Subject: Small robot arm for our assembly cells

Hello,

We build assembly cells for small metal and plastic parts, and we want our own six-axis industrial arm for them, about 600 a year. It should sit in the middle of the market: customers compare prices, but they won't accept a wobbly arm.

The arm stands on a steel plate and handles 5 kg, gripper included. It reaches 855 mm from its upright axis to the wrist centre. The load's centre may lie 80 mm in front of the tool face and 50 mm to the side, and the arm must hold it stretched out for as long as a cell waits. The three main axes should reach 220°/s, the next two 360°/s and the last 580°/s. The base should turn at least 150° each way. We need ±0.05 mm repeatability.

Two people lift it in, so 32 kg is the limit. The base must stay within 180 mm width and 230 mm length, without mating plugs. Our plates have four M10 threads on a 128 mm square. Tools fit a face to ISO 9409-1-31.5-4-M5.

No cable or hose may hang outside between base and forearm. Near the wrist we need eight signal lines, air to work two grippers both ways, and one constant air line. Our cabinet stands apart. It holds the 200 V servo amplifiers and supplies 24 V and 5 V.

When power fails, the arm must stay where it is, and it must know its position when power returns. It works indoors behind guards, in dry air with some dust; IP40 is enough.

Regards,
Head of cell engineering

## Design

**What the stretched arm asks of each joint**

1. **Load case.** The worst pose is the arm held out level, with the load's offset turned outward. The 5 kg (49 N) then hangs 948 mm from the shoulder axis, which makes 46 N m. The links add an estimated 61 N m, so A2 must hold about 107 N m. At the elbow the load makes 49 N × 0.583 m = 29 N m. With the links, A3 holds about 50 N m.

2. **Link lengths.** The shoulder sits 75 mm ahead of A1 and 335 mm up. The upper arm is 365 mm long, and the forearm runs 405 mm on an axis 90 mm off the elbow. Reach is 75 + 365 + √(405² + 90²) = 855 mm.

**Gears without backlash, and a way through for the cables**

3. **Reducers.** One arc minute of play at A1 moves the stretched wrist by 0.25 mm, five times the permitted error. Ordinary planetary gears lose on that. All six axes get strain-wave reducers with crossed roller bearings. A belt ahead of such a reducer does little harm, because the ratio divides its error.

4. **Hollow joints.** The loom has to run inside, so A1 to A4 use hollow reducers. A motor in line under A1 would fit the height but block the hole. It stands beside the axis instead, shaft up, 46.5 mm off, partly in a housing at the base's rear. Acetal sleeves, screwed to the output side of each joint, keep the wires off the spinning shafts.

| Axis | Motor and gearing | Must hold, N m | Rated / peak, N m | Speed, °/s |
|---|---|---|---|---|
| A1 | 400 W, belt 20:32, 80:1 | no weight | 82 / 178 | 250 |
| A2 | 550 W built in, 120:1 | 107 | 136 / 217 | 250 |
| A3 | 200 W, belt 26:34, 100:1 | 50 | 52 / 107 | 250 |
| A4 | 100 W, belt 15:24, 50:1 | 9 | 16 / 34 | 410 |
| A5 | 100 W, belt 24:24, 80:1 | 9 | 15 / 29 | 410 |
| A6 | 50 W direct, 50:1 | 2.5 | 5.4 / 18 | 660 |

**A shoulder that holds 107 N m and stays narrow**

5. **A2 motor.** A1's drive set would hold at most 1.27 × 1.6 × 0.97 × 80 × 0.65 = 102 N m here, which is too little. The same motor in line at 120:1 holds 99 N m, and ends 126 mm right of the centre plane before any coupling. A built-in stator and rotor, 85 × 17 mm, hold 1.75 × 120 × 0.65 = 136 N m. With brake and encoder they end at 67 mm.

6. **One upper arm, on the left.** A second cheek would steady the elbow. But it costs mass out of a 3 kg reserve, and walls in the forearm where it folds. The crossed rollers must carry the tilting moment of a single link. That isn't shown: its peak has to be worked out and held against the reducer's limit before release.

**Keeping weight away from the elbow and the wrist**

7. **A3 motor.** On the elbow axis it would stack 54 mm behind the reducer. It sits in the arm's belly instead, 157 mm from the shoulder, and drives through a 570 mm belt.

8. **Upper arm.** It is a hollow A356 casting with 6 mm walls, thicker where the section is shallow. Ribs and two 14 mm spars lead the load of the shoulder's screws into the walls and a bulkhead, and an 8 mm arch closes the section over the belt.

9. **Forearm roll.** The A4 shaft runs in its reducer and in a 65 × 85 mm ball bearing, centred 87 mm ahead of the reducer's seat. The bearing's outer ring floats axially, so only the reducer locates the joint.

10. **Wrist.** The A5 motor lies across the forearm. In line with its reducer it would reach 136 mm from the centre plane. The A6 motor sits in the wrist head and drives directly. Bevel gears would let it move back, but they bring backlash. The motor's weight out there takes 0.5 kg × 9.81 × 0.77 m = 4 N m of A2's torque.

**Loom, air and loss of power**

11. **Loom.** It is tied or clipped on both sides of A1 to A4 and twists between those points; at A5 it swings in a loop. Across A1, 340 mm of free length takes 170° either way, or 500° a metre. The loom parts at plugs under the elbow cover. In the elbow the hoses turn in rotary unions.

12. **Tool supply.** Ten lines end at a socket under the forearm. Three double-solenoid valves there switch six ports, one pair in reserve, and a seventh port has constant air.

13. **Power off.** Every motor has a spring brake. A lithium cell in the base keeps the absolute encoders alive.

14. **End stops.** A1 and A3 strike a sleeved 8 mm pin both ways; A2 has a polyurethane block and a buffer. These lie about half a degree past the software limits. A4 to A6 have no stops of their own, so only the controller keeps them in range.

**Making 600 a year**

- Base, column, upper arm, elbow housing, extension, forearm: sand cast in A356, then milled. A billet for the upper arm would weigh over 20 kg for a part of about 3 kg. Die-casting tools don't pay at this volume. Sand casting asks for draft, cored rooms and 2 mm of stock on machined faces.
- A1 hub, A2 end shield, A4 shaft, wrist head, cap and adapter, reducer pulleys: 6061, turned and milled. Coaxial seats are cut in one chucking where they can be.
- Rotor shaft, trunnion, tool flange, seal ring: C45, turned; the seal ring is hardened and ground.
- Shoulder, arm, elbow and forearm covers: PC-ABS mouldings with 2.5 mm walls.
- Cable sleeves: acetal, turned.
- Plates and brackets: laser-cut sheet, some of it bent. Slots in the motor plates tension the belts.
- Bought: motors, reducers, belts, bearings, seals, valves, sockets, unions.

**Order of assembly and service**

1. Base, A1 reducer and hub; then the column, screwed from below through the base. The A1 pulley and the motor with its belt follow.
2. Bond in the A2 stator; fit rotor and reducer, end shield, brake and encoder.
3. Upper arm with the A3 reducer; then motor and belt.
4. Elbow housing, A4 reducer, extension, shaft, bearing and seal; then the A4 motor.
5. Forearm, wrist head, A5 reducer and trunnion. The A6 drive is built on the bench and pushed in.
6. Valves, A5 motor, looms, covers.

Each link is centred by a pilot and clocked by one diamond pin, so it goes back in the same place. The battery comes out with the connector panel and is changed with the controller on and its stop circuit open. To change the A3 belt, the arm's loom is unplugged and drawn out of the A3 sleeve.

**Check against the brief**

- 5 kg held stretched out: to be tested, as the link masses are estimates. A3 is the tightest, 50 of 52 N m. If weighed links or heat in the closed arm use that up, it needs a larger belt ratio, for which its speed has room.
- Reach: met, 855 mm.
- Speeds: met by rating, 250, 410 and 660°/s for 220, 360 and 580.
- Base turn: met, ±170° for ±150°.
- Repeatability ±0.05 mm: to be tested.
- No wobble: not shown; the arm casting alone gives an estimated 1.1 mm under 50 N, and the buyer's limit is open.
- Mass: 29 kg by estimate without the changes below, to be weighed with them.
- Base: met, 160 × 202 mm over rim and sockets, within 180 × 230.
- M10 pattern and tool face: met, 11 mm holes on a 128 mm square, and four M5 on 31.5 mm with a 40 mm register.
- Inside cabling, signal lines and air: met; the loom runs through A1 to A4, with ten lines for eight, six switched ports for four, and one constant.
- Cabinet supply: met; the main socket carries 200 V, 24 V and 5 V.
- Position after power loss: met while the 2.4 Ah cell lasts; its life is still to be worked out from the encoders' backup current.
- Holding without power: A2's brake gives 2 × 120 = 240 N m for 107; the brakes inside the other motors are to be tested.
- IP40: to be tested.
- Price: not costed.

Weak spots, which stay open until settled as named:

- The end stops bear the drives' peak torque and a run-on at teaching speed, not a crash at full speed (an estimated 131 J on A2). After a crash, the stop is renewed and its seat and the reducer are inspected. An industrial arm's stops must catch it at full speed, with full load and reach, so this need is missed. Before release, those of A1 to A3 need more travel and stronger seats, sized from each axis's energy at full speed, and each tried in a full-speed crash; this may cost some range, of which A1 can spare 20° either way.
- The R3 root of the upper arm's belly sees an estimated ±105 MPa at peak torques, against about 110 for a million reversals. With 5% in hand the arm could crack and fall, so a safe working life is missed. Before release, this root needs a larger radius, with the barrel's rim chamfered to clear it, and a thicker wall, both sized for the arm's whole life, and then a fatigue test; that costs mass.
- A 50 N side force at the flange bends the arm casting by an estimated 1.1 mm there. Customers won't accept a wobbly arm: how much give may they feel here? I need the buyer's answer before the upper arm's pattern is ordered, as a stiffer casting would cost mass too.
- At A3's far backward end the loom bends to about 17 mm radius, where 20 is advised. It needs a wider path there, or A3 a shorter backward range.
- The wrist loop must be set to 91 ± 1 mm between clip and tie, which is too close to judge by eye. It needs a gauge for tying, or a path that allows more.
- Within its ranges the arm can drive a tool into its own base. So the controller holds the outlines of base, arm and tool, and stops any move before they meet. A new tool's outline is entered before the arm runs with it.

The model that follows has none of the changes to the stops, the arm casting and the loom yet.

design.py (build123d, millimetres) builds the pieces and their assembly, and ends with product, the parts list, where each made piece names the folder of its shop programs. Its other words: bodies: what moves as one, the first standing still; joins: how the copies of a body hold; joints: a tree, each at 0 in the pose drawn; couples: gears, screws, belts and cables; order: each copy with the way it comes from, and how far; show: about six seconds of the product at work; stands: false if it is held, hung or bolted down; mounted: what a wall, door or bench holds; yearly: how many are made in a year; spec: the ratings, loads, sizes and flows of such a product; drives: what moves each axis; tools: tool points with their payload; unit: two parts of one bought reducer or screw; harnesses: wires and cables with their ends, holds and runs, cut to length; tolerances: datums, sizes and fits that matter, by piece. Part 1 of 5:

FILE: design.py
"""Six-axis industrial arm for 5 kg with 855 mm reach.

Each link is drawn in its own frame: x forward along the link, y to the robot's left, z up.
"""
import math
from functools import cache
from itertools import accumulate, pairwise, zip_longest
from typing import NamedTuple

from build123d import *


# ---------------------------------------------------------------- axes
SHOULDER_X, SHOULDER_Z = 75, 335
ARM_LENGTH = 365
ELBOW_OFFSET = 90
FOREARM_LENGTH = 405
FLANGE_X = 80
POSE = {"A1": 30, "A2": -142, "A3": 130, "A4": 0, "A5": 85, "A6": 0}
LIMITS = {"A1": (-170, 170), "A2": (-190, 45), "A3": (-119, 165), "A4": (-190, 190), "A5": (-120, 120), "A6": (-358, 358)}

BENCH = 14  # the anchor bolts reach so far into the steel plate that carries the robot
BASE = Pos(0, 0, BENCH) * Rot(0, 0, 180)
COLUMN = BASE * Rot(0, 0, POSE["A1"])
ARM = COLUMN * Pos(SHOULDER_X, 0, SHOULDER_Z) * Rot(0, POSE["A2"], 0)
ELBOW = ARM * Pos(ARM_LENGTH, 0, 0) * Rot(0, POSE["A3"], 0)
FORE = ELBOW * Pos(FOREARM_LENGTH, 0, ELBOW_OFFSET) * Rot(POSE["A4"], 0, 0)
WRIST = FORE * Rot(0, POSE["A5"], 0)
TOOL = WRIST * Rot(POSE["A6"], 0, 0)

# ---------------------------------------------------------------- shared sizes and features
CAST_WALL, COVER_WALL = 5, 2.5
STOCK = 2  # on cast faces that are machined
DRAFT, BLEND = 2, 4
LEAD_IN = 0.5
FIT = 0.02  # a spigot is so much smaller than its seat
FLOAT = 0.4  # behind a support bearing's outer ring, so that only the reducer locates its joint
SQUEEZE = 0.3  # of a rubber lip or sleeve
PRESS = 0.02  # a dowel is so much thicker than the hole that keeps it
PITCH = {3: 0.5, 4: 0.7, 5: 0.8, 6: 1, 12: 1, 16: 1.5, 24: 1.5}
CLEAR = {3: 3.4, 4: 4.5, 5: 5.5, 10: 11}
CENTRE = ((0, 0),)
UP = (Align.CENTER, Align.CENTER, Align.MIN)
CUT = Mode.SUBTRACT


def point(side, level, spot=(0, 0)):
    """The point at a level along the axis that side names; spot holds the two other coordinates, in the order x, y, z."""
    a, b = spot
    return Vector({"X": (level, a, b), "Y": (a, level, b), "Z": (a, b, level)}[side[-1]])


def facing(side, level, spot=(0, 0)):
    """The plane through that point which looks toward side ("+X" to "-Z")."""
    return Plane(point(side, level, spot), x_dir=(0, 1, 0) if side[1] == "X" else (1, 0, 0), z_dir=point(side, int(side[0] + "1")))


def polar(radius, angle, centre=(0, 0)):
    return centre[0] + radius * math.cos(math.radians(angle)), centre[1] + radius * math.sin(math.radians(angle))


def bolt_circle(d, count, start=0, centre=(0, 0)):
    return tuple(polar(d / 2, start + 360 * k / count, centre) for k in range(count))


def grid(first, second):
    return tuple((a, b) for a in first for b in second)


def turned(profile, plane=Plane.XY):
    """A closed profile of (radius, height), revolved about the plane's normal."""
    return plane * Solid.revolve(Face(Wire.make_polygon([(r, 0, z) for r, z in profile])), 360, Axis.Z)


def ring(bore, d, start, end, plane=Plane.XY):
    return turned([(bore / 2, start), (d / 2, start), (d / 2, end), (bore / 2, end)], plane)


def broken(profile):
    """A profile whose corners (radius, height, size) are chamfered by that size."""
    points = []
    for before, corner, after in zip(profile[-1:] + profile, profile, profile[1:] + profile[:1]):
        steps = [(other, corner[2] / math.dist(corner[:2], other[:2])) for other in (before, after)] if corner[2:] else [(corner, 0)]
        points += [(corner[0] + (other[0] - corner[0]) * t, corner[1] + (other[1] - corner[1]) * t) for other, t in steps]
    return points


def block(x0, x1, y0, y1, z0, z1):
    return Solid.make_box(x1 - x0, y1 - y0, z1 - z0, Plane((x0, y0, z0)))


def plate(corners, side, start, end):
    """A polygon's body between two levels."""
    return Solid.extrude(Face(Wire.make_polygon([point(side, start, corner) for corner in corners])), point(side, end - start))


def hexagon(across, start, end):
    return plate(bolt_circle(across / math.cos(math.radians(30)), 6), "Z", start, end)


def boss(side, level, spot, d, height, draft=DRAFT):
    """A drafted round boss whose top, d across, lies at the level and looks toward side."""
    return turned([(0, 0), (d / 2, 0), (d / 2 + height * math.tan(math.radians(draft)), -height), (0, -height)], facing(side, level, spot))


def beyond(side, level, size=1400):
    """All that lies past a level, toward side."""
    return facing(side, level) * Solid.make_box(size, size, size / 2, Plane((-size / 2, -size / 2, 0)))


class Holes(NamedTuple):
    """Like holes in a face that lies at a level and looks toward side.

    kind: "through" and "drill" (blind), "tap" (blind) and "tap through", "ream" (blind), "pocket" (flat floor) or "seat" (an H7 pocket with a lead-in).
    above: how far metal stands over the level, which the cut clears too.
    corner: the radius between a pocket's floor and its wall.
    """
    kind: str
    side: str
    level: float
    spots: tuple
    d: float
    depth: float
    above: float = 0
    corner: float = 0

    def places(self, lift=0):
        return [facing(self.side, self.level, spot).offset(lift).location for spot in self.spots]

    def pilot(self):
        """Diameter and full depth of the drill that goes first."""
        if self.kind.startswith("tap"):
            return self.d - PITCH[self.d], self.depth + 2 * PITCH[self.d]
        return (round(self.d - 0.2, 1), self.depth + 1) if self.kind == "ream" else (self.d, self.depth)

    def solids(self):
        r, (pilot, deep) = self.d / 2, self.pilot()
        wall = [(r + LEAD_IN, self.above + 0.5), (r + LEAD_IN, 0), (r, -LEAD_IN)] if self.kind == "seat" else [(r, self.above + 0.5)]
        floor = [(r, -self.depth), (0, -self.depth)]
        if self.kind in ("drill", "tap", "ream"):
            step = [(pilot / 2, -self.depth), (pilot / 2, -deep)] if pilot < self.d else []
            floor = [(r, -self.depth), *step, (0, -deep - pilot / 2 * math.tan(math.radians(20)))]
        hole = turned([(0, self.above + 0.5), *wall, *floor])
        if self.corner:
            hole = hole.fillet(self.corner, hole.edges().group_by(Axis.Z)[0])
        return [place * hole for place in self.places()]

    def threads(self, frame=Location()):
        return [{"male": False, "d": self.d, "pitch": PITCH[self.d], "from": (frame * a).position, "to": (frame * b).position}
                for a, b in zip(self.places(), self.places(-self.depth))]


def cuts(*patterns, frame=Location()):
    """The metal that holes and recesses take away."""
    return [frame * solid for pattern in patterns for solid in pattern.solids()]


def wheels(circles, side, level, inset=0):
    """The outline that runs anticlockwise round circles (a, b, radius), as a belt does; a negative radius is a hollow."""
    circles = [(a, b, r - inset) for a, b, r in circles]
    normals = [math.degrees(math.atan2(q[1] - p[1], q[0] - p[0]) - math.acos((p[2] - q[2]) / math.dist(p[:2], q[:2])))
               for p, q in zip(circles, circles[1:] + circles[:1])]
    edges = []
    for k, (a, b, r) in enumerate(circles):
        start, after = normals[k - 1], circles[(k + 1) % len(circles)]
        sweep_angle = (normals[k] - start) % 360 - 360 * (r < 0)
        arc = [point(side, level, polar(r, start + sweep_angle * t, (a, b))) for t in (0, 0.5, 1)]
        edges += [Edge.make_three_point_arc(*arc), Edge.make_line(arc[2], point(side, level, polar(after[2], normals[k], after[:2])))]
    return Wire(edges)


def rounded(a0, a1, b0, b1, r):
    """The corner circles of a rounded rectangle."""
    return ((a0 + r, b0 + r, r), (a1 - r, b0 + r, r), (a1 - r, b1 - r, r), (a0 + r, b1 - r, r))


def widened(circles, by):
    return [(a, b, r + by) for a, b, r in circles]


def prism(circles, side, start, end, draft=0):
    """The body over such an outline, from one level to another, narrowing by the draft."""
    if not draft:
        return Solid.extrude(Face(wheels(circles, side, start)), point(side, end - start))
    return Solid.make_loft([wheels(circles, side, start), wheels(circles, side, end, abs(end - start) * math.tan(math.radians(draft)))], ruled=True)


class Recess(NamedTuple):
    """A milled recess whose outline runs round circles, in a face that lies at a level and looks toward side."""
    side: str
    level: float
    circles: tuple
    depth: float

    def solids(self):
        out = int(self.side[0] + "1")
        return [prism(self.circles, self.side, self.level + out * 0.5, self.level - out * self.depth)]


NOTCH, NOTCH_DEPTH = 3, 5


def notch(side, level, radius, angle, centre=(0, 0)):
    """A mastering notch in a joint's rim. A 3 mm gauge pin drops into it and its mate on the next link at A2 = -90, A3 = 90 and the other axes' zero"""
    return Recess(side, level, tuple((*polar(r, angle, centre), NOTCH / 2) for r in (radius, radius + 10)), NOTCH_DEPTH)


def flowing(spots, level, inset=0, tucks=(), in_spans=False):
    """A closed spline, anticlockwise through spots (x, z), at y = level and set in by inset; the first spots are set in further by their tucks."""
    points = [Vector(x, level, z) for x, z in spots]
    chords = [b - a for a, b in zip(points, points[1:] + points[:1])]
    stations = [0, *accumulate(chord.length for chord in chords)]
    ways = [(a * (b.length / a.length) + b * (a.length / b.length)).normalized() for a, b in zip(chords[-1:] + chords, chords)]
    points = [p + Vector(-t.Z, 0, t.X) * (inset + tuck) for p, t, tuck in zip_longest(points, ways, tucks, fillvalue=0)]
    curve = Edge.make_spline(points, periodic=True, parameters=stations)
    if not in_spans:
        return Wire([curve])
    pulls = [curve.derivative_at(p, 1) / 3 for p in points]
    return Wire([Edge.make_bezier(points[k - 1], points[k - 1] + pulls[k - 1] * chords[k - 1].length, p - pulls[k] * chords[k - 1].length, p) for k, p in enumerate(points)])


def oval(z, x0, widest, x1, y0, y1, fullness, count=24):
    """A level section between those bounds: an egg at a fullness of 2, squarer above."""
    ways = [polar(1, 360 * k / count + 180) for k in range(count)]
    reach = [(abs(c) ** fullness + abs(s) ** fullness) ** (-1 / fullness) for c, s in ways]
    spots = [(widest + (x1 - x0) / 2 * c * r + ((x0 + x1) / 2 - widest) * (c * r) ** 2, (y0 + y1 + (y1 - y0) * s * r) / 2, z) for (c, s), r in zip(ways, reach)]
    return Wire([Edge.make_spline(spots, periodic=True, parameters=list(range(count + 1)))])


def between(a, b, share):
    return tuple(u + (v - u) * share for u, v in zip(a, b))


def softened(rows):
    """Rows of sizes with their corners cut, so that a loft through them doesn't bulge."""
    return [rows[0], *[between(a, b, share) for a, b in pairwise(rows) for share in (0.25, 0.75)][1:-1], rows[-1]]


def faired(rows):
    """Rows on the smooth curve that rounds all the corners of those given."""
    return [rows[0], *(between(a, b, 0.5) for a, b in pairwise(softened(rows))), rows[-1]]


def inside(rows, wall):
    """Rows (y, inset, ...) of an edge's profile, moved in by a wall."""
    moved = []
    for k, (y, inset, *rest) in enumerate(rows):
        a, b = rows[max(k - 1, 0)], rows[min(k + 1, len(rows) - 1)]
        run = math.dist(a[:2], b[:2])
        moved.append((y - wall * (b[1] - a[1]) / run, inset + wall * (b[0] - a[0]) / run, *rest))
    return moved


def both_sides(left, right):
    return [(-y, *rest) for y, *rest in right[:0:-1]] + list(left)


# ---------------------------------------------------------------- outer shapes
BASE_R, BASE_RIM_R, BASE_TOP = 75, 80, 203
FOOT, FOOT_T, FOOT_BOLTS = 158, 14, 128
HOUSING_HALF = 52
HOUSING_SIDE = ((-40, -12), (-40, 139), (-86, 135), (-114, 108), (-114, 76), (-108, 68), (-108, -12))
# The stops of A1 to A3 lie half a degree past the limits. They bear the drives' peak torque, and a run-on at teaching speed.
# A1 and A3 end both ways on a hardened pin in a polyurethane sleeve; that of A1 stands in the ear at the base's rim.
STOP_LEAD, STOP_PIN_D, STOP_SLEEVE = 0.5, 8, (13, 10)
A1_STOP_SPOT, A1_PIN_LENGTH = (-88, 0), 22
EAR, EAR_LOW, EAR_ROOT = ((*A1_STOP_SPOT, 8), (-70, 0, 14)), 189, (22, 180)

SKIRT_R, SKIRT_Z = 79, BASE_TOP + 1
SHOULDER = (SHOULDER_X, SHOULDER_Z)
BARREL_R, BARREL_LEFT, BARREL_RIGHT = 76, 31, -42
BARREL_CROWN = ((BARREL_R - 6, 55), (BARREL_R, -1.5), (BARREL_R - 6, -58))  # radius, y
# z; x at the back, at the widest place and at the front; y from and to; fullness
NECK_ROWS = ((196, -79, 0, 79, -79, 79, 2), (208, -79, 0, 79, -79, 79, 2), (220, -79, 0, 79, -79, 79, 2), (233, -79, -7, 79, -79, 74, 1.95), (246, -79, -15, 81, -76, 69, 1.95),
             (255, -77, -22, 85, -68, 55, 2.1), (261, -74, -24, 93, -55, 37, 2.5), (271, -63, -10, 106, -46, 31, 3.2), (286, -49, 4, 116, -40, 30, 3.4),
             (303, -35, 16, 122, -37, 29, 3.4), (318, -14, 40, 122, -34, 27, 3.2), (338, 20, 68, 120, -30, 24, 3))
PLUG_SPOT, PLUG_BOSS_D, PLUG_BOSS_Y = (19, 230), 39, 76
STOP_LUG = ((88, -4.9, 3), (89, 0, 3), (88, 4.9, 3), (72, 0, 9))  # it meets the pin in the ear
WINDOW_X, WINDOW_Y, WINDOW_Z = -6, -70, 246  # a hand reaches the loom's tie in the neck through a window on the right
WINDOW, WINDOW_EARS = ([(WINDOW_X + side * half, WINDOW_Z, r) for side in (-1, 1)] for half, r in ((17, 16), (38, 6.5)))
WINDOW_RIM = (WINDOW_EARS[0], *widened(WINDOW, 5), WINDOW_EARS[1], *widened(WINDOW[::-1], 5))

# A2 ends forward on a polyurethane block under the barrel. Backward a round buffer on the arm meets the neck
PAD_X, PAD_SPOT, A2_STOP, A2_STOP_FOOT = 82, (19, 247), (28, 12, 10), 2  # width, height, thickness; its steel foot
BUFFER, BUFFER_STUD = (20, 6), 6

ARM_SIDE = ((-85, -6), (-62, -62), (-6, -84), (60, -87), (130, -89), (220, -86), (300, -79), (365, -72), (416, -51), (437, 0), (416, 51), (365, 72),
            (305, 63), (235, 53), (160, 50), (92, 55), (40, 67), (-6, 73), (-62, 50))
ARM_INNER, ARM_WALL, ARM_EDGE_R = 50, 6, 9
ARM_EDGE = ((110, -0.7, 0), (80, 0, 0), (60, 0.5, 0), (40, 1, 0.7), (10, 1.8, 2), (-50, 3.2, 4))  # y, inset, share of the tuck
ARM_TUCK = (7, 9, 6, 2)  # the tail draws in toward the barrel
# The inner side swells from the elbow's land into a belly, which holds the A3 motor and runs into the barrel.
# x; y at the front edge; z and y of the front root; z from and to of the keel, and its y; z and y of the back root; y at the back edge
BELLY_ROWS = ((-100, 34, -68, 34, -44, -12, 34, 6, 34, 34), (-65, 34, -68, 34, -44, -12, 34, 6, 34, 34), (-20, 36, -62, 34, -40, -12, 34, 6, 34, 34),
              (20, 53, -54, 35, -36, -12, 34, 6, 34, 38), (52, 58, -38, 42, -33, -7, -46, -1, 38, 47), (94, 57, -56, 41, -51, -13, -31, -7, 37, 57),
              (117, 58, -75, 44, -51, 1, -25, 14, 37, 64), (146, 62, -86, 46, -51, 23, -21, 39, 42, 72), (179, 62, -86, 46, -49, 18, -17, 38, 45, 62),
              (202, 58, -83, 47, -47, -10, -3, 14, 50, 50), (217, 54, -82, 48, -56, -40, 30, -4, 50, 50), (248, 50, -81, 50, -62, -48, 49, -20, 50, 50),
              *((x, ARM_INNER, -80, ARM_INNER, -62, -48, ARM_INNER, -17, ARM_INNER, ARM_INNER) for x in range(290, 451, 40)))
# The walls thicken inward where the section is shallow: the sides by so much at each spot of their outline, the inner side at each of its rows
ARM_SIDE_EXTRA = (0, 0, 3, 4, 2, 5, 5, 3, 0, 0, 0, 3, 5, 5, 5, 4, 4, 2)
BELLY_EXTRA = (0, 0, 0, 3, 3, 3, 0, 0, 0, 0, 2, 3, 2.5, 2.5, 1)
BELLY_ROOT_R = 3  # where the belly's end wall meets the shoulder's face
BELLY_FRONT, BELLY_BACK, BELLY_R, ARM_HUB_D, ARM_BOSS_D = -100, 85, BARREL_R + 3, 140, 114
ARM_SEAM_TILT = 2
ARM_SEAM = Pos(0, 63, 0) * Rot(0, 0, ARM_SEAM_TILT)  # the covers' frame: the seam runs outboard toward the elbow
ARM_CROWN = ((-3, 0.4), (2, 1), (7, 2.6), (11.5, 6), (14.6, 11.5), (16.4, 19), (17.4, 28), (18, 38))
SCOOP_SIDE = ((-66, -16), (-52, -49), (-15, -67), (50, -71), (120, -72), (190, -66), (232, -25), (190, 16), (120, 22), (60, 30), (0, 40), (-46, 24))
SCOOP_FLOOR = Pos(0, 7, 0) * Rot(0, 0, 3.5)  # on the cover; it runs out midway along the arm
SCOOP_SHALLOW = 90  # up to here its wall meets the crown in a corner, which is rounded inside
SCOOP_EDGE = ((0, 8), (1.5, 5), (5, 2.4), (10, 0.4), (16, -1.4), (22, -3))
OVAL_SIDE = ((-57, -16), (-38, -48), (8, -60), (56, -56), (74, -22), (58, 15), (8, 30), (-37, 19))
OVAL_CROWN = ((-2, -0.6), (1.5, 0.6), (4, 3.4), (6, 8.5), (7.7, 15), (8.9, 22), (9.6, 29))
DISC_D, DISC_RISE = 84, 21
ELBOW_SIDE = ((0, 0, 62), (170, -78, -120), (262, ELBOW_OFFSET, 48), (42, 42, 100))
ELBOW_EDGE = ((0, 0), (11, 0.4), (22, 1.8), (32, 4.8), (40, 10.5), (44.8, 19), (46.8, 28), (47.5, 37))
ELBOW_FRONT, EXTENSION_FRONT = 132, 234
ELBOW_SEAM = -40

FORE_REAR, FORE_SEAM, FORK_HALF = -169, 37, 30
# x; half height; width and fullness of the left side, which holds the A5 belt
FORE_ROWS = ((-180, 50, 49, 3.4, 52, 3.3), (-150, 49.6, 60, 3, 54, 3.2), (-120, 49.2, 69, 2.7, 55.5, 3.2), (-90, 48.8, 72.5, 2.55, 57, 3.2),
             (-60, 48.4, 73.5, 2.55, 58, 3), (-30, 48, 74, 2.65, 58.5, 2.6), (0, 47.5, 73.5, 2.7, 58, 2.2))
FORE_NOSE, NOSE_SKEW = 52, 12  # the nose is an ellipse, which leans so that the left cheek is the longer
FORE_RIDGE = 0.5  # top and bottom rise so much toward the mould's parting
SWELLING_SPOT, SWELLING_D, SWELLING_RISE = (-78, 9), 76, 7  # over the A5 motor's pulley
FORK_ROOT, FORK_EDGE_R = -52, 2
FORK_GAP = ((80, -70), (80, 70), (-83, 70), (FORK_ROOT, 21), (FORK_ROOT, -21), (-83, -70))

WRIST_HALF, WRIST_REAR, WRIST_FRONT, WRIST_R, WRIST_NOSE_R = 27.5, -22, 47, 38, 32


def corbel(circles, start, end, root):
    """An upright cast lug between two heights, which then slopes back into its wall: root is that shift along x, and the height."""
    return Solid.make_loft([wheels(circles, "Z", start), wheels(circles, "Z", end), Pos(root[0], 0, 0) * wheels(circles, "Z", root[1])], ruled=True)


@cache
def base_skin():
    with BuildPart() as housing:
        with BuildSketch(Plane.XZ) as side:
            Polygon(*HOUSING_SIDE, align=None)
            fillet(side.vertices().filter_by(lambda v: v.X < -50 and v.Y > 100), 30)
            fillet(side.vertices().filter_by(lambda v: 60 < v.Y < 80), 12)
        extrude(amount=HOUSING_HALF, both=True, taper=1.5)
        ends = housing.faces().sort_by(Axis.Y)
        fillet([e for e in ends[0].edges() + ends[-1].edges() if e.center().X < -45 and e.center().Z > 0], 6)
    with BuildPart() as foot:
        with BuildSketch(Plane.XZ):
            with Locations((0, FOOT_T + 2.5)):
                Rectangle(FOOT + 2, 40, align=(Align.CENTER, Align.MAX))
        extrude(amount=FOOT / 2, both=True, taper=1.2)
        fillet([e for e in foot.edges() if min(abs(e.center().X), abs(e.center().Y)) > FOOT / 2 - 3], 12)
    with BuildPart() as skin:
        with BuildSketch(Plane.XZ):
            with BuildLine():
                Polyline((BASE_RIM_R, 192), (BASE_RIM_R, BASE_TOP + 8), (0, BASE_TOP + 8), (0, -20), (BASE_R, -20), (BASE_R, 170))
                Spline((BASE_R, 170), (BASE_RIM_R, 192), tangents=((0, 1), (0, 1)))
            make_face()
        revolve(axis=Axis.Z)
        for part, blend in ((housing.part, 2 * BLEND), (foot.part, BLEND - 1)):
            add(part)
            fillet(skin.edges(Select.NEW).filter_by(lambda e: e.center().X > -BASE_R - 1), blend)
        add(corbel(EAR, BASE_TOP + 8, EAR_LOW, EAR_ROOT))
        fillet(skin.edges(Select.NEW).filter_by(lambda e: e.center().Z < BASE_TOP + 7), BLEND - 1)
    return skin.part


def stop_outline(spot=(0, 0)):
    width, height, thickness = A2_STOP
    return [(spot[0] + side * (width - height) / 2, spot[1], height / 2) for side in (-1, 1)]


@cache
def column_skin():
    with BuildPart() as barrel:
        with BuildSketch(Plane.XZ):
            with BuildLine():
                ThreePointArc(*BARREL_CROWN)
                Polyline(BARREL_CROWN[2], (0, BARREL_CROWN[2][1]), (0, BARREL_CROWN[0][1]), BARREL_CROWN[0])
            make_face()
        revolve(axis=Axis.Z)
    with BuildPart() as skin:
        add(Solid.make_loft([oval(*row) for row in softened(NECK_ROWS)]))
        add(facing("+Y", 0, SHOULDER).location * Rot(0, 0, -90) * barrel.part)
        fillet(skin.edges(Select.NEW), BLEND + 1)
        add([boss("-Y", BARREL_LEFT + STOCK, SHOULDER, 2 * BARREL_R + 2, 25, 30), boss("+Y", BARREL_RIGHT - STOCK, SHOULDER, 2 * BARREL_R - 5, 25)], mode=CUT)
        add(boss("+Y", PLUG_BOSS_Y + 12, PLUG_SPOT, PLUG_BOSS_D - 3.6, 62, 4))
        fillet(skin.edges(Select.NEW), BLEND - 1)
        add(ring(2 * SKIRT_R + 1, 3 * SKIRT_R, BASE_TOP - 20, 258) & ring(0, PLUG_BOSS_D + 16, ARM_INNER, 100, facing("+Y", 0, PLUG_SPOT)), mode=CUT)
        add(corbel(STOP_LUG, NECK_ROWS[0][0], 215, (-16, 229)))
        fillet(skin.edges(Select.NEW).filter_by(lambda e: e.center().Z > NECK_ROWS[0][0] + 1), 2)
        pad = widened(stop_outline(PAD_SPOT), 0.5)[1]
        add(prism(((BARREL_CROWN[1][1], *pad[1:]), pad), "X", PAD_X + STOCK, 45, -10))
        add(prism(WINDOW_RIM, "Y", WINDOW_Y - STOCK, -30, -DRAFT))
    return skin.part


def slopes(line):
    """The direction of a line of points at each of them."""
    steps = [(b - a).normalized() for a, b in pairwise(line)]
    return [a + b for a, b in zip(steps[:1] + steps, steps + steps[-1:])]


def belly(wall, extras):
    """All that lies outboard of the arm's inner side, when that is moved in by a wall."""
    net = []
    for x, front, front_z, front_y, keel_from, keel_to, keel, back_z, back_y, back in BELLY_ROWS:
        corners = [(x, front, BELLY_FRONT), (x, front_y, front_z), (x, keel, keel_from), (x, keel, keel_to), (x, back_y, back_z), (x, back, BELLY_BACK)]
        net.append([Vector(between(a, b, share)) for a, b in pairwise(corners) for share in (0, 0.5)] + [Vector(corners[-1])])
    net = [[p + across.cross(along).normalized() * (wall + extra) for p, across, along in zip(row, slopes(row), alongs)]
           for row, alongs, extra in zip_longest(net, zip(*map(slopes, zip(*net))), extras, fillvalue=0)]
    sections = [faired(row) for row in faired(net)]
    return Solid.extrude(Shell.make_loft([Wire([Edge.make_spline(spots, parameters=list(range(len(spots))))]) for spots in sections]).face(), (0, 160, 0))


def arm_hull(wall=0, side_extras=(), belly_extras=()):
    tucks = list(zip_longest(ARM_TUCK, side_extras, fillvalue=0))
    with BuildPart() as hull:
        add(Solid.make_loft([flowing(ARM_SIDE, y, inset + wall, [share * tuck + extra for tuck, extra in tucks], in_spans=True) for y, inset, share in softened(ARM_EDGE)]))
        add(belly(wall, belly_extras), mode=Mode.INTERSECT)
        fillet(hull.faces().sort_by(Axis.Y)[0].edges(), ARM_EDGE_R - wall)
    return hull.part


def flank_seat(spot, y, angle):
    """A place on the belly's flank, which looks that way and leans by the draft; its x runs outboard."""
    lean = math.tan(math.radians(DRAFT))
    return Plane(point("Y", y, spot), point("Y", 1, polar(lean, angle)), point("Y", -lean, polar(1, angle))).location


ANVIL_ANGLE = LIMITS["A2"][1] + STOP_LEAD
ANVIL_SEAT = flank_seat(polar(PAD_X + A2_STOP[2] - SHOULDER_X, ANVIL_ANGLE, polar(SHOULDER_Z - PAD_SPOT[1], ANVIL_ANGLE - 90)), PAD_SPOT[0] + A2_STOP[0] / 2, ANVIL_ANGLE + 180)
BUFFER_SEAT = flank_seat((104, 0), 0, 116)
FLANK_PADS = ((ANVIL_SEAT, ((-22, 0, 6), (20, 0, 7.5))), (BUFFER_SEAT, ((0, 0, BUFFER[0] / 2), (44, 0, BUFFER[0] / 2 + 1.5))))


@cache
def arm_skin():
    face = BARREL_LEFT + 1 - STOCK
    with BuildPart() as skin:
        add(arm_hull())
        for swelling in (boss("-Y", face - 80, (0, 0), ARM_HUB_D - 5.6, 108), boss("-Y", face, (ARM_LENGTH, 0), ARM_BOSS_D, 22)):
            add(swelling)
            fillet(skin.edges(Select.NEW), BLEND - 1)
        add([seat * prism(outline, "Z", 0, -11, -30) for seat, outline in FLANK_PADS])
        barrel_room = boss("+Y", face, (0, 0), 2 * BELLY_R - 2, 90, 1.3)
        add(barrel_room.fillet(BELLY_ROOT_R, barrel_room.edges().group_by(Axis.Y)[-1]), mode=CUT)
        fillet(skin.edges(Select.NEW).filter_by(lambda e: e.center().Y < face - 2), 2)
    return skin.part


def scoop(wall=0):
    rows = [(y, -inset) for y, inset in inside([(y, -inset) for y, inset in SCOOP_EDGE], wall)]
    return SCOOP_FLOOR * Solid.make_loft([flowing(SCOOP_SIDE, *row, in_spans=True) for row in rows])


def button(d, rise, plane, wall=0):
    """A round, slightly domed swelling with a soft edge; it stands rise above the plane."""
    with BuildPart() as swelling:
        with BuildSketch(Plane.XZ) as section:
            with BuildLine():
                Polyline((0, rise - wall), (0, 0), (d / 2 + (rise - 2) * 0.6 - wall * 1.2, 0), (d / 2 - wall * 0.6, rise - 2 - wall))
                TangentArc((0, rise - wall), (d / 2 - wall * 0.6, rise - 2 - wall), tangent=(1, 0))
            make_face()
            fillet(section.vertices().sort_by(Axis.X)[-2], 5 - wall)
        revolve(axis=Axis.Z)
    return plane * swelling.part


@cache
def arm_cover_skin(wall=0):
    with BuildPart() as skin:
        add(Solid.make_loft([flowing(ARM_SIDE, *row, in_spans=True) for row in inside(ARM_CROWN, wall)]))
        add(scoop(wall), mode=CUT)
        if wall:
            shallow = skin.part & beyond("+X", SCOOP_SHALLOW)
            add(beyond("+X", SCOOP_SHALLOW), mode=CUT)
            fillet(skin.edges().filter_by(lambda e: e.center().X < SCOOP_SHALLOW - 1 and e.center().Y > ARM_CROWN[3][0] + 1), wall / 2)
            add(shallow)
        add(button(DISC_D, DISC_RISE - 8, facing("+Y", 10, (ARM_LENGTH, 0)), wall))
    return skin.part


@cache
def oval_cover_skin(wall=0):
    return Solid.make_loft([flowing(OVAL_SIDE, *row) for row in inside(OVAL_CROWN, wall)])


# y, inset, shift of the centre toward the cable's side
SHOULDER_DOME = ((-3, 0, 0), (6, 1.2, 0), (16, 4.5, 1.5), (27, 10, 5), (38, 18, 10), (47, 28, 15), (53, 40, 20), (56, 54, 24))
CABLE_ANGLE = 228


@cache
def shoulder_cap_skin(wall=0):
    circles = [Wire.make_circle(BARREL_R - 2 - inset, facing("-Y", BARREL_RIGHT - y, polar(shift, CABLE_ANGLE, SHOULDER))) for y, inset, shift in inside(SHOULDER_DOME, wall)]
    return Solid.make_loft(circles)


@cache
def elbow_skin(wall=0):
    return Solid.make_loft([wheels(ELBOW_SIDE, "Y", *row) for row in inside(both_sides(ELBOW_EDGE, ELBOW_EDGE), wall)])


def forearm_section(x, half, left, left_fullness, right, right_fullness, count=64):
    """A cross-section of two full domes; the left one carries the swelling."""
    spots, skew = [], max(x, 0) / FORE_NOSE * math.tan(math.radians(NOSE_SKEW))
    for c, s in bolt_circle(2, count, 270):
        width, fullness, rise = (left, left_fullness, SWELLING_RISE) if c > 0 else (right, right_fullness, 0)
        reach = (abs(c) ** fullness + abs(s) ** fullness) ** (-1 / fullness)
        y, z = width * c * reach, (half + FORE_RIDGE * (1 - abs(c)) ** 4) * s * reach
        off = min(2 * math.dist((x, z), SWELLING_SPOT) / SWELLING_D, 1)
        spots.append((x + skew * y, y + rise * (1 - off ** 4) ** 3, z))
    return Wire([Edge.make_spline(spots, periodic=True, parameters=list(range(count + 1)))])


@cache
def forearm_skin(wall=0):
    rows = [(x, half - wall, left - wall, left_fullness, right - wall, right_fullness) for x, half, left, left_fullness, right, right_fullness in FORE_ROWS]
    x, half, left, left_fullness, right, right_fullness = rows[-1]
    nose = [((FORE_NOSE - wall) * s, half * c, left * c, left_fullness, right * c, right_fullness) for c, s in (polar(1, angle) for angle in range(9, 73, 9))]
    return Solid.make_loft([forearm_section(*row) for row in softened(softened(softened(rows))) + nose])


def wrist_flats():
    """What the wrist's pieces lose on both sides, to swing between the fork's cheeks."""
    return [beyond("+X", WRIST_HALF), beyond("-X", -WRIST_HALF)]


# ---------------------------------------------------------------- bought drive units
class Reducer(NamedTuple):
    """A closed hollow strain-wave unit. Its flange seats on z = 0, the output looks up and the input end down."""
    od: float
    flange: float
    pcd: float
    screw: int
    body: float
    depth: float
    out_z: float
    in_z: float
    bore: float
    shaft: float
    out_d: float
    out_pcd: float
    out_count: int
    out_screw: int
    in_d: float
    in_pcd: float
    dowel: int
    dowel_pcd: float

    def output_taps(self):
        return Holes("pocket", "+Z", self.out_z, self.output_spots(), self.out_screw, self.out_screw + 5)

    def dowel_holes(self):
        return Holes("pocket", "+Z", self.out_z, bolt_circle(self.dowel_pcd, 1), self.dowel, DOWEL_LENGTH / 2)

    def input_taps(self):
        return Holes("pocket", "-Z", self.in_z, bolt_circle(self.in_pcd, 6), 3, 5.2)

    def output_spots(self):
        return bolt_circle(self.out_pcd, self.out_count, 180 / self.out_count)

    def flange_spots(self, centre=(0, 0)):
        return bolt_circle(self.pcd, 12, 0, centre)


DOWEL_LENGTH, DIAMOND_PLAY = 12, 0.03  # half of it stands in each of the two pieces that it clocks
SIZE_25 = Reducer(115, 9, 102, 4, 90, 27.5, 21, -33.5, 29, 35, 76, 64, 16, 4, 42, 35.5, 5, 49)
SIZE_20 = Reducer(95, 8, 84, 3, 74, 25.5, 19, -31.5, 21, 26, 62, 50, 12, 4, 34, 27.5, 5, 41)
SIZE_17 = Reducer(84, 7, 74, 3, 64, 28.5, 20, -35.5, 19, 24, 54, 40, 12, 3, 32, 25.5, 4, 43)


def make_reducer_housing(unit):
    """Flange, circular spline, input cover and the outer ring of the crossed roller bearing."""
    body, out, shaft, top, low = unit.body / 2 - FIT / 2, unit.out_d / 2, unit.shaft / 2, unit.out_z - 3, -unit.depth
    with BuildPart() as housing:
        add(turned(broken([(shaft + 0.3, low), (body, low, 0.8), (body, 0), (unit.od / 2 - FIT / 2, 0), (unit.od / 2 - FIT / 2, unit.flange, LEAD_IN), (body, unit.flange), (body, top, 0.8),
                           (out + 0.3, top), (out + 0.3, 13), (out + 3.3, 10), (out + 0.3, 7), (out + 0.3, low + 16), (out - 4.7, low + 16), (out - 4.7, low + 4), (shaft + 0.3, low + 4)])))
        add(cuts(Holes("through", "+Z", unit.flange, unit.flange_spots(), unit.screw + 0.5, unit.flange)), mode=CUT)
    return housing.part


def make_reducer_output(unit):
    """Output flange with its ring of crossed rollers, and the flexspline cup."""
    out, shaft, rim = unit.out_d / 2 - FIT / 2, unit.shaft / 2, 5 - unit.depth
    with BuildPart() as output:
        add(turned(broken([(shaft + 0.3, 3), (out - 5.9, 3), (out - 5.9, rim), (out - 5, rim), (out - 5, 4), (out, 4), (out, 7), (out + 3, 10), (out, 13),
                           (out, unit.out_z, LEAD_IN), (shaft + 0.3, unit.out_z)])))
        add(cuts(unit.output_taps(), unit.dowel_holes()), mode=CUT)
    return output.part


def make_reducer_input(unit):
    """Hollow input shaft with the wave generator."""
    shaft, cam, low = unit.shaft / 2, unit.out_d / 2 - 6.1, -unit.depth
    with BuildPart() as hollow:
        add(turned(broken([(unit.bore / 2, unit.in_z), (unit.in_d / 2 - FIT / 2, unit.in_z, LEAD_IN), (unit.in_d / 2 - FIT / 2, low - 0.4), (shaft, low - 0.4), (shaft, low + 6),
                           (cam, low + 6), (cam, low + 14), (shaft, low + 14), (shaft, unit.out_z + 1, LEAD_IN), (unit.bore / 2, unit.out_z + 1)])))
        add(cuts(unit.input_taps()), mode=CUT)
    return hollow.part


# The A5 reducer is a stock flat unit, 62 x 26.5, with a cover that carries the input shaft.
# The A6 reducer is a catalogue gear set in a housing made to order, slimmer than the stock unit
WRIST_UNIT_D, WRIST_UNIT_BODY, WRIST_UNIT_FLANGE = 64, 50, 4
A5_UNIT_D, A5_UNIT_FLANGE, A5_UNIT_BACK, A5_SPIGOT_D = 62, 18.5, -21, 12
A5_OUT_D, A5_OUT_Z, A6_OUT_D, A6_OUT_Z, A6_PILOT_D = 38, FORE_SEAM - WRIST_HALF, 34, 17, 40
A5_FLANGE_SPOTS, A6_FLANGE_SPOTS = bolt_circle(56, 10, 18), bolt_circle(57, 6, 30)
A5_OUTPUT_TAPS = Holes("pocket", "+Z", A5_OUT_Z, bolt_circle(27, 8, 22.5), 3, 7.5)
A6_OUTPUT_TAPS = Holes("pocket", "+Z", A6_OUT_Z, tuple(polar(14, middle + angle) for middle in (0, 180, 270) for angle in (-15, 15)), 3, 7)
A5_DOWEL_HOLE = Holes("pocket", "+Z", A5_OUT_Z, ((16, 0),), 3, DOWEL_LENGTH / 2)
A6_DOWEL_HOLE = Holes("pocket", "+Z", A6_OUT_Z, ((0, 7),), 4, 7.5)
SHAFT_FLAT = 0.5  # depth of the flat on motor and input shafts


def make_a5_reducer_housing():
    body, flange, back = WRIST_UNIT_BODY / 2 - FIT / 2, -A5_UNIT_FLANGE, A5_UNIT_BACK
    with BuildPart() as housing:
        add(turned(broken([(4.1, back), (24, back, 1), (24, flange), (A5_UNIT_D / 2, flange), (A5_UNIT_D / 2, 0), (body, 0), (body, 8, LEAD_IN),
                           (19.3, 8), (19.3, 3), (22.3, 0), (19.3, -3), (22, -3), (22, -17), (9.5, -17), (9.5, -13), (4.1, -13)])))
        add(cuts(Holes("through", "+Z", 0, A5_FLANGE_SPOTS, CLEAR[3], A5_UNIT_FLANGE)), mode=CUT)
    return housing.part


def make_a5_reducer_output():
    out, spigot = A5_OUT_D / 2 - FIT / 2, A5_SPIGOT_D / 2 - FIT / 2
    with BuildPart() as output:
        add(turned(broken([(0, -4.2), (21, -4.2), (21, -16.5), (21.8, -16.5), (21.8, -3.4), (out, -3.4), (out, -3), (out + 3, 0), (out, 3), (out, A5_OUT_Z, 0.3),
                           (spigot, A5_OUT_Z), (spigot, A5_OUT_Z + 5, LEAD_IN), (0, A5_OUT_Z + 5)])))
        add(cuts(A5_OUTPUT_TAPS, A5_DOWEL_HOLE), mode=CUT)
    return output.part


def make_a5_reducer_input():
    r, tip = 4 - FIT / 2, A5_UNIT_BACK - 9.5
    with BuildPart() as shaft:
        add(turned(broken([(0, tip), (r, tip, 0.3), (r, -12.5), (10, -12.5), (10, -16.5), (20.8, -16.5), (20.8, -10), (0, -10)])))
        add(block(4 - SHAFT_FLAT, 5, -4, 4, tip, A5_UNIT_BACK - 0.5), mode=CUT)
    return shaft.part


def make_a6_reducer_housing():
    """The circular spline with its flange."""
    pilot = A6_PILOT_D / 2 - FIT / 2
    with BuildPart() as housing:
        add(turned(broken([(17.6, -6.5), (pilot, -6.5, LEAD_IN), (pilot, 0), (WRIST_UNIT_D / 2, 0), (WRIST_UNIT_D / 2, WRIST_UNIT_FLANGE, LEAD_IN), (17.6, WRIST_UNIT_FLANGE)])))
        add(cuts(Holes("through", "+Z", WRIST_UNIT_FLANGE, A6_FLANGE_SPOTS, CLEAR[3], WRIST_UNIT_FLANGE)), mode=CUT)
        add(wrist_flats(), mode=CUT)
    return housing.part


def make_a6_reducer_bearing():
    """The outer ring of the crossed roller bearing."""
    body = WRIST_UNIT_BODY / 2
    with BuildPart() as race:
        add(turned(broken([(17.6, WRIST_UNIT_FLANGE), (body, WRIST_UNIT_FLANGE), (body, 15, 1.5), (17.3, 15), (17.3, 14), (19.3, 12), (17.6, 10)])))
    return race.part


def make_a6_reducer_output():
    out = A6_OUT_D / 2 - FIT / 2
    with BuildPart() as output:
        add(turned(broken([(0, 8), (16.6, 8), (16.6, -6), (17.4, -6), (17.4, 10.2), (out + 2, 12), (out, 14), (out, A6_OUT_Z, 0.3), (0, A6_OUT_Z)])))
        add(cuts(A6_OUTPUT_TAPS, A6_DOWEL_HOLE), mode=CUT)
    return output.part


def make_a6_wave_generator():
    with BuildPart() as cam:
        add(turned(broken([(4, -8), (7, -8), (7, -6), (16.4, -6), (16.4, 0, LEAD_IN), (7, 0), (7, 2), (4, 2)])))
        add(block(4 - SHAFT_FLAT, 5, -3, 3, -8, 2))
    return cam.part


class Motor(NamedTuple):
    """An AC servo motor with brake and absolute encoder. Its flange face lies on z = 0, the shaft points up and the sockets lie toward +x."""
    frame: int
    stator: float
    brake: float
    length: float
    pilot: int
    pcd: int
    screw: int
    shaft: int
    reach: float

    def spots(self, centre=(0, 0)):
        return bolt_circle(self.pcd, 4, 45, centre)

    def seats(self):
        return Holes("through", "-Z", -MOTOR_FLANGE, self.spots(), CLEAR[self.screw], MOTOR_FLANGE)

    def section(self, start, end, corner):
        """A length of the square frame, its corners cut back to that distance from the axis."""
        half = self.frame / 2
        return block(-half, half, -half, half, -end, -start) & Rot(0, 0, 45) * block(-corner, corner, -corner, corner, -end, -start)

    def core(self):
        return self.pcd / 2 - self.screw

    def key_place(self):
        return facing("+X", self.shaft / 2 - KEY_SUNK, (0, self.reach - KEY_LENGTH / 2 - 1.5)).location


KEYED_SHAFT, KEY, KEY_LENGTH, KEY_SUNK = 14, 5, 12, 3  # DIN 6885 A; thinner shafts have a flat
MOTOR_FLANGE = 6
# Flanges are standard. Shafts, and the bodies below 400 W, are shorter than stock, as a robot maker orders them; the 200 W motor is a flat one
MOTOR_400 = Motor(60, 62, 92, 111.5, 50, 70, 4, 14, 27)
MOTOR_200 = Motor(70, 30, 44, 54, 60, 75, 4, 14, 17)
MOTOR_100 = Motor(40, 41, 64, 78, 30, 46, 3, 8, 19)
MOTOR_50 = Motor(40, 33, 56, 70, 30, 46, 3, 8, 14)
TERMINAL_BOX = (-38, -18)
A6_SHAFT_TAP = Holes("pocket", "+Z", MOTOR_50.reach, CENTRE, 3, 8)
# The A6 motor closes the gear's grease space, so it has a DIN 3760 seal in its pilot. A thread beside its sockets takes the post to which its wires are tied.
A6_SEAL_SEAT = Holes("pocket", "+Z", 2.5, CENTRE, 16, 5)
A6_POST_TAP, TIE_POST = Holes("pocket", "+X", MOTOR_50.frame / 2, ((-6.4, -39),), 3, 6.5), (3.2, 5, 30)


def motor_sockets(motor):
    """Mouths of the two sockets: one for the phases and earth, one for brake and encoder."""
    if motor.frame == 40:
        return [facing("+X", motor.frame / 2, (0, -motor.stator - back)) for back in (2, 12)]
    side, level = ("-Z", TERMINAL_BOX[0]) if motor is MOTOR_400 else ("+Z", TERMINAL_BOX[1])
    return [Plane(facing(side, level, (motor.frame / 2 + 6.5, y)).location * Rot(0, 0, 90)) for y in (-7, 7)]


def socket_wells(motor):
    """For a Micro-Fit 2x2 and a DF11 2x4."""
    power, signal = motor_sockets(motor)
    return [power * block(-3.7, 3.7, -3.7, 3.7, -6.2, 1), signal * block(-5.2, 5.2, -2.7, 2.7, -4.7, 1)]


def make_motor_stator(motor):
    with BuildPart() as stator:
        add([motor.section(0, MOTOR_FLANGE, motor.pcd / 2 + 3.2), motor.section(MOTOR_FLANGE, motor.stator, motor.core())])
        add(turned(broken([(0, 0), (motor.pilot / 2 - FIT / 2, 0), (motor.pilot / 2 - FIT / 2, 2.5, LEAD_IN), (0, 2.5)])))
        add([ring(0, motor.shaft + 0.1, -9, 3), ring(0, motor.frame / 2 + 1, -motor.stator, -8), *cuts(motor.seats())], mode=CUT)
        if motor.frame > 40:
            add(block(motor.frame / 2 - 1, motor.frame / 2 + 12, -14, 14, max(TERMINAL_BOX[0], -motor.stator), TERMINAL_BOX[1]))
        if motor is MOTOR_50:
            add(cuts(A6_SEAL_SEAT), mode=CUT)
        add(socket_wells(motor), mode=CUT)
    return stator.part


def make_motor_brake(motor):
    with BuildPart() as brake:
        add(motor.section(motor.stator, motor.brake, motor.core()))
        add([ring(0, motor.shaft + 0.1, -motor.brake, 0), ring(0, 0.7 * motor.frame + 1, -motor.brake, 4 - motor.brake)], mode=CUT)
        if motor.frame == 40:
            add(socket_wells(motor), mode=CUT)
        if motor is MOTOR_50:
            add(cuts(A6_POST_TAP), mode=CUT)
    return brake.part


def make_motor_encoder(motor):
    with BuildPart() as encoder:
        add(motor.section(motor.brake, motor.length, motor.core()))
        chamfer(encoder.faces().sort_by(Axis.Z)[0].edges(), 2)
        add(ring(0, 0.6 * motor.frame + 1, 5 - motor.length, 0), mode=CUT)
    return encoder.part


def make_key():
    with BuildPart() as key:
        with BuildSketch():
            SlotOverall(KEY_LENGTH, KEY, rotation=90)
        extrude(amount=KEY)
    return key.part


def make_motor_rotor(motor):
    """Shaft with magnets, brake disc and code disc."""
    seat = motor.key_place() * make_key() if motor.shaft == KEYED_SHAFT else block(motor.shaft / 2 - SHAFT_FLAT, motor.shaft, -5, 5, 4, motor.reach)
    with BuildPart() as rotor:
        add(turned(broken([(0, 6 - motor.length), (motor.shaft / 2 - FIT / 2, 6 - motor.length), (motor.shaft / 2 - FIT / 2, motor.reach, 0.3), (0, motor.reach)])))
        add([ring(0, motor.frame / 2, 0.3 - motor.stator, -8.3), ring(0, 0.7 * motor.frame, 0.5 - motor.brake, 3.5 - motor.brake), ring(0, 0.6 * motor.frame, 6 - motor.length, 7 - motor.length)])
        add(seat, mode=CUT)
        if motor is MOTOR_50:
            add(cuts(A6_SHAFT_TAP), mode=CUT)
    return rotor.part


# The A2 motor is built in. Its pieces stand on the A2 axis, their z along the column's y.
# It is a stock frame, wound to order for 200 V and 5000 rpm, and comes with an insulating cap over each winding head.
STATOR_D, STATOR_BORE, STATOR_FROM, STATOR_TO, WINDING_HEAD, ROTOR_BORE = 85, 63, -32.5, -15.5, 5.5, 51
WINDING_BORE, WINDING_D, WINDING_CAP_D, WINDING_CAP_LIP = 65.6, 80.6, 83.4, 0.8
STATOR_TEETH, STATOR_TOOTH, STATOR_YOKE = 18, 5, 3
LEAD_R, LEAD_ANGLE = 37, 255
ROTOR_SHAFT_D, BRAKE_D, SHIELD_BACK, BRAKE_BACK, ENCODER_BACK = 25, 68, -46, -60, -67
BRAKE_PILOT_D, ENCODER_PILOT_D, PILOT_DEPTH = 34, 48, 1.2
CODE_BORE, CODE_SEAT, CODE_T, ROTOR_FLAT = 24, BRAKE_BACK - 0.5, 4, 11.7
CODE_TAP = Holes("pocket", "+X", 20.5, ((0, CODE_SEAT - CODE_T / 2),), 3, 9)
BRAKE_SPOTS = bolt_circle(61, 3, 60)
A2_BRAKE_SOCKET = Rot(0, 0, 80) * facing("+X", BRAKE_D / 2, (0, BRAKE_BACK + 4.5)).location
A2_ENCODER_SOCKET = Rot(0, 0, 80) * facing("+X", BRAKE_D / 2, (0, (BRAKE_BACK + ENCODER_BACK) / 2)).location


def stator_slots():
    """The room for the coils, between teeth with parallel sides."""
    half = math.pi / STATOR_TEETH
    flank = [(x, (x * math.sin(half) - STATOR_TOOTH / 2) / math.cos(half)) for x in (WINDING_BORE / 2, STATOR_D / 2 - STATOR_YOKE)]
    slot = plate([*((x, -y) for x, y in flank), *flank[::-1]], "Z", STATOR_FROM, STATOR_TO)
    return [Rot(0, 0, 360 * k / STATOR_TEETH) * slot for k in range(STATOR_TEETH)]


def make_a2_stator():
    with BuildPart() as stack:
        add(ring(STATOR_BORE, STATOR_D, STATOR_FROM, STATOR_TO))
        add(stator_slots(), mode=CUT)
        with PolarLocations(STATOR_BORE / 2, STATOR_TEETH):
            Box(3, 1.2, 80, mode=CUT)
    return stack.part


def make_a2_windings():
    with BuildPart() as windings:
        for root, tip in ((STATOR_FROM, STATOR_FROM - WINDING_HEAD), (STATOR_TO, STATOR_TO + WINDING_HEAD)):
            add(turned(broken([(WINDING_BORE / 2, root), (WINDING_D / 2, root), (WINDING_D / 2, tip, 1.6), (WINDING_BORE / 2, tip, 1.6)])))
        add(stator_slots())
    return windings.part


def make_a2_winding_cap():
    """It stands on the stack's end face; the leads leave toward +x."""
    top = WINDING_HEAD + WINDING_CAP_LIP
    with BuildPart() as cap:
        add(turned(broken([(WINDING_D / 2, 0), (WINDING_CAP_D / 2, 0), (WINDING_CAP_D / 2, top, 0.8), (WINDING_BORE / 2, top), (WINDING_BORE / 2, WINDING_HEAD), (WINDING_D / 2, WINDING_HEAD)])))
        with Locations((LEAD_R, 0)):
            Hole(2.75)
    return cap.part


def make_a2_rotor():
    with BuildPart() as rotor:
        add(ring(ROTOR_BORE, STATOR_BORE - 1.2, STATOR_FROM - 2, STATOR_TO + 2))
        with PolarLocations(STATOR_BORE / 2, 20):
            Box(7, 0.5, 80, mode=CUT)
    return rotor.part

def make_a2_brake():
    with BuildPart() as brake:
        add([ring(ROTOR_SHAFT_D + 2, BRAKE_D, BRAKE_BACK, SHIELD_BACK), ring(ROTOR_SHAFT_D + 2, BRAKE_PILOT_D - FIT, SHIELD_BACK, SHIELD_BACK + PILOT_DEPTH)])
        add(ring(0, ENCODER_PILOT_D, BRAKE_BACK, BRAKE_BACK + PILOT_DEPTH + 0.3), mode=CUT)
        add([ring(0, 55, SHIELD_BACK - 5.3, SHIELD_BACK - 1.7), A2_BRAKE_SOCKET * block(-3.1, 3.1, -2.5, 2.5, -4.7, 1)], mode=CUT)
        add(cuts(Holes("through", "-Z", BRAKE_BACK, BRAKE_SPOTS, CLEAR[3], SHIELD_BACK - BRAKE_BACK)), mode=CUT)
    return brake.part


def make_a2_brake_disc():
    with BuildPart() as disc:
        add(ring(ROTOR_SHAFT_D + FIT, 54, SHIELD_BACK - 5, SHIELD_BACK - 2))
        add(block(ROTOR_FLAT, 14, -5, 5, SHIELD_BACK - 5, SHIELD_BACK - 2))
    return disc.part


def make_a2_encoder():
    with BuildPart() as encoder:
        add([ring(ROTOR_SHAFT_D + 2, BRAKE_D, ENCODER_BACK, BRAKE_BACK), ring(42, ENCODER_PILOT_D - FIT, BRAKE_BACK, BRAKE_BACK + PILOT_DEPTH)])
        add([ring(0, 42, BRAKE_BACK - 5, BRAKE_BACK), A2_ENCODER_SOCKET * block(-4.2, 4.2, -2.7, 2.7, -4.7, 1)], mode=CUT)
        add(cuts(Holes("through", "-Z", ENCODER_BACK, BRAKE_SPOTS, CLEAR[3], BRAKE_BACK - ENCODER_BACK)), mode=CUT)
    return encoder.part


def make_a2_encoder_ring():
    with BuildPart() as code:
        add(ring(CODE_BORE, 2 * CODE_TAP.level, CODE_SEAT - CODE_T, CODE_SEAT))
        add(cuts(CODE_TAP), mode=CUT)
    return code.part


# ---------------------------------------------------------------- belt stages
class Profile(NamedTuple):
    """A round-tooth (HTD) belt and the grooves of its pulleys: a round floor, flanks that open outward, and crests of that radius."""
    pitch: int
    width: int
    back: float
    land: float
    tooth: tuple
    groove: float
    depth: float
    crest: float
    face: float


HTD_5M = Profile(5, 9, 1.17, 0.57, ((0.58, 1.94), (1.07, 1.6), (1.44, 0.97), (1.62, 0)), 3.12, 2.16, 0.48, 10.5)
HTD_3M = Profile(3, 6, 0.8, 0.38, ((0.35, 1.15), (0.65, 0.94), (0.88, 0.55), (0.98, 0)), 1.9, 1.28, 0.3, 7)
PULLEY_FLANGE, FLANK_ANGLE = 0.8, 7


class Stage(NamedTuple):
    """A belt of so many teeth, from a motor's pulley to a reducer's, which turns about the origin; the motor lies toward +x."""
    form: Profile
    driven: int
    driver: int
    teeth: int

    def radius(self, teeth):
        return teeth * self.form.pitch / (2 * math.pi)

    def tip(self, teeth):
        return self.radius(teeth) - self.form.land

    def centres(self):
        straight = (self.teeth - (self.driven + self.driver) / 2) * self.form.pitch
        return (straight + math.sqrt(straight ** 2 - 8 * self.radius(self.driven - self.driver) ** 2)) / 4

    def groove_radius(self, teeth):
        return self.tip(teeth) - self.form.depth + self.form.groove / 2

    def crest(self, teeth):
        """The centre of the radius between the rim and the left flank of the groove that lies toward +x."""
        r, flank = self.tip(teeth) - self.form.crest, math.radians(FLANK_ANGLE)
        return polar(r, math.degrees(flank + math.asin((self.form.groove / 2 + self.form.crest - self.groove_radius(teeth) * math.sin(flank)) / r)))

    def toothed(self, teeth):
        """A pulley's toothed length, about z = 0."""
        form, floor, crest = self.form, (self.groove_radius(teeth), 0), self.crest(teeth)
        rim, step = math.degrees(math.atan2(crest[1], crest[0])), 360 / teeth
        left = [polar(form.groove / 2, 90 + FLANK_ANGLE, floor), *(polar(form.crest, angle, crest) for angle in (FLANK_ANGLE - 90, -40, rim))]
        right = [(x, -y) for x, y in left]
        pitch = [Edge.make_three_point_arc(right[0], polar(form.groove / 2, 180, floor), left[0]), *(Edge.make_line(*side[:2]) for side in (left, right)),
                 *(Edge.make_three_point_arc(*side[1:]) for side in (left, right)), Edge.make_three_point_arc(*(polar(self.tip(teeth), angle) for angle in (rim, step / 2, step - rim)))]
        outline = Wire([Pos(0, 0, -form.face / 2) * Rot(0, 0, k * step) * edge for k in range(teeth) for edge in pitch])
        return Solid.extrude(Face(outline), (0, 0, form.face))

    def driver_place(self):
        """The motor's pulley, turned so that its grooves meet the belt's teeth."""
        return Pos(self.centres(), 0, 0) * Rot(0, 0, self.teeth % 2 * 180 / self.driver)


A1_STAGE, A3_STAGE, A4_STAGE, A5_STAGE = Stage(HTD_5M, 32, 20, 45), Stage(HTD_5M, 34, 26, 114), Stage(HTD_5M, 24, 15, 36), Stage(HTD_3M, 24, 24, 84)


def make_belt(stage):
    form, span, r1, r2 = stage.form, stage.centres(), stage.radius(stage.driven), stage.radius(stage.driver)
    normal = math.acos((r1 - r2) / span)
    wrap, run = r1 * (math.pi - normal), span * math.sin(normal)

    def along(s, out):
        """The point that lies s along the pitch line from behind the driven pulley, and so far outside it."""
        s = math.remainder(s, stage.teeth * form.pitch)
        t = min(max((abs(s) - wrap) / run, 0), 1)
        angle = math.pi - min(abs(s), wrap) / r1 - max(abs(s) - wrap - run, 0) / r2
        x, y = polar(r1 + (r2 - r1) * t + out, math.degrees(angle), (span * t, 0))
        return x, y if s > 0 else -y

    tooth = [(-u, depth) for u, depth in form.tooth[::-1]] + list(form.tooth)
    with BuildPart() as belt:
        add(prism(((0, 0, r1 + form.back), (span, 0, r2 + form.back)), "Z", -form.width / 2, form.width / 2))
        add(plate([along(k * form.pitch + u, -form.land - depth) for k in range(stage.teeth) for u, depth in tooth], "Z", -form.width, form.width), mode=CUT)
    return belt.part


SET_SCREW = (3, 4)


def set_screw_tap(stage, bore):
    return Holes("pocket", "+X", stage.tip(stage.driver), CENTRE, SET_SCREW[0], stage.tip(stage.driver) - bore / 2 + 1)


def make_motor_pulley(stage, bore):
    tip, half = stage.tip(stage.driver), stage.form.face / 2
    with BuildPart() as pulley:
        add([stage.toothed(stage.driver), ring(0, 2 * tip + 4, half, half + PULLEY_FLANGE), ring(0, 2 * tip + 4, -half - PULLEY_FLANGE, -half)])
        Hole(bore / 2)
        add(cuts(set_screw_tap(stage, bore)), mode=CUT)
        if bore == KEYED_SHAFT:
            add(block(0, bore / 2 + KEY - KEY_SUNK + 0.3, -KEY / 2, KEY / 2, -2 * half, 2 * half), mode=CUT)
    return pulley.part


class RingPulley(NamedTuple):
    """A pulley for a hollow reducer's input end. Its teeth lie about z = 0 with a flange above; the input end seats at floor, the screw heads at heads."""
    stage: Stage
    unit: Reducer
    flange: float
    floor: float
    heads: float

    def profile(self):
        tip, half, seat, bore = self.stage.tip(self.stage.driven), self.stage.form.face / 2, self.unit.in_d / 2, self.unit.bore / 2
        recess = [(bore, self.heads), (seat, self.heads), (seat, -half)] if self.heads > -half else [(bore, -half)]
        return broken([*recess, (tip, -half), (tip, half), (round(tip + 2), half), (round(tip + 2), half + self.flange), (seat, half + self.flange, LEAD_IN), (seat, self.floor), (bore, self.floor)])

    def holes(self):
        return Holes("through", "-Z", self.heads, self.unit.input_taps().spots, CLEAR[3], self.floor - self.heads)


A1_PULLEY, A3_PULLEY, A4_PULLEY = RingPulley(A1_STAGE, SIZE_25, 4, 6.25, -5.25), RingPulley(A3_STAGE, SIZE_20, 2.5, 2.5, -1), RingPulley(A4_STAGE, SIZE_17, 4, 6.25, -5.25)


def make_ring_pulley(pulley):
    stage, half = pulley.stage, pulley.stage.form.face / 2
    rim = ring(2 * (stage.tip(stage.driven) - stage.form.depth) - 0.4, 2 * stage.tip(stage.driven) + 1, -half, half)
    with BuildPart() as wheel:
        add(turned(pulley.profile()))
        add(rim, mode=CUT)
        add(stage.toothed(stage.driven) & rim)
        add(cuts(pulley.holes()), mode=CUT)
    return wheel.part


def make_a1_pulley():
    return make_ring_pulley(A1_PULLEY)


def make_a3_pulley():
    return make_ring_pulley(A3_PULLEY)


def make_a4_pulley():
    return make_ring_pulley(A4_PULLEY)


# Where the drives lie in their links: the reducers' seats, and each motor's face and its direction from the joint
A1_SEAT, A2_SEAT, A3_SEAT, A6_SEAT = 180, 19, 32, 52
A1_MOTOR_FACE, A3_MOTOR_FACE, A4_MOTOR_FACE, A6_MOTOR_FACE = 122, 56.5, 78, 40
A5_SPACER_T = 10
A5_MOTOR_FACE = FORE_SEAM + A5_SPACER_T
A3_BELT_ANGLE, A4_BELT_ANGLE, A5_BELT_ANGLE = 185, 245, 172.5
ELBOW_SPOT, ROLL_SPOT = (ARM_LENGTH, 0), (0, ELBOW_OFFSET)
A1_MOTOR_SPOT = (-A1_STAGE.centres(), 0)
A3_MOTOR_SPOT = polar(A3_STAGE.centres(), A3_BELT_ANGLE, ELBOW_SPOT)
A4_MOTOR_SPOT = polar(A4_STAGE.centres(), A4_BELT_ANGLE, ROLL_SPOT)
A5_MOTOR_SPOT = polar(A5_STAGE.centres(), A5_BELT_ANGLE)
A1_OUT, A2_OUT, A3_OUT = A1_SEAT + SIZE_25.out_z, A2_SEAT + SIZE_25.out_z, A3_SEAT - SIZE_20.out_z
A4_OUT = ELBOW_FRONT + SIZE_17.out_z - FOREARM_LENGTH
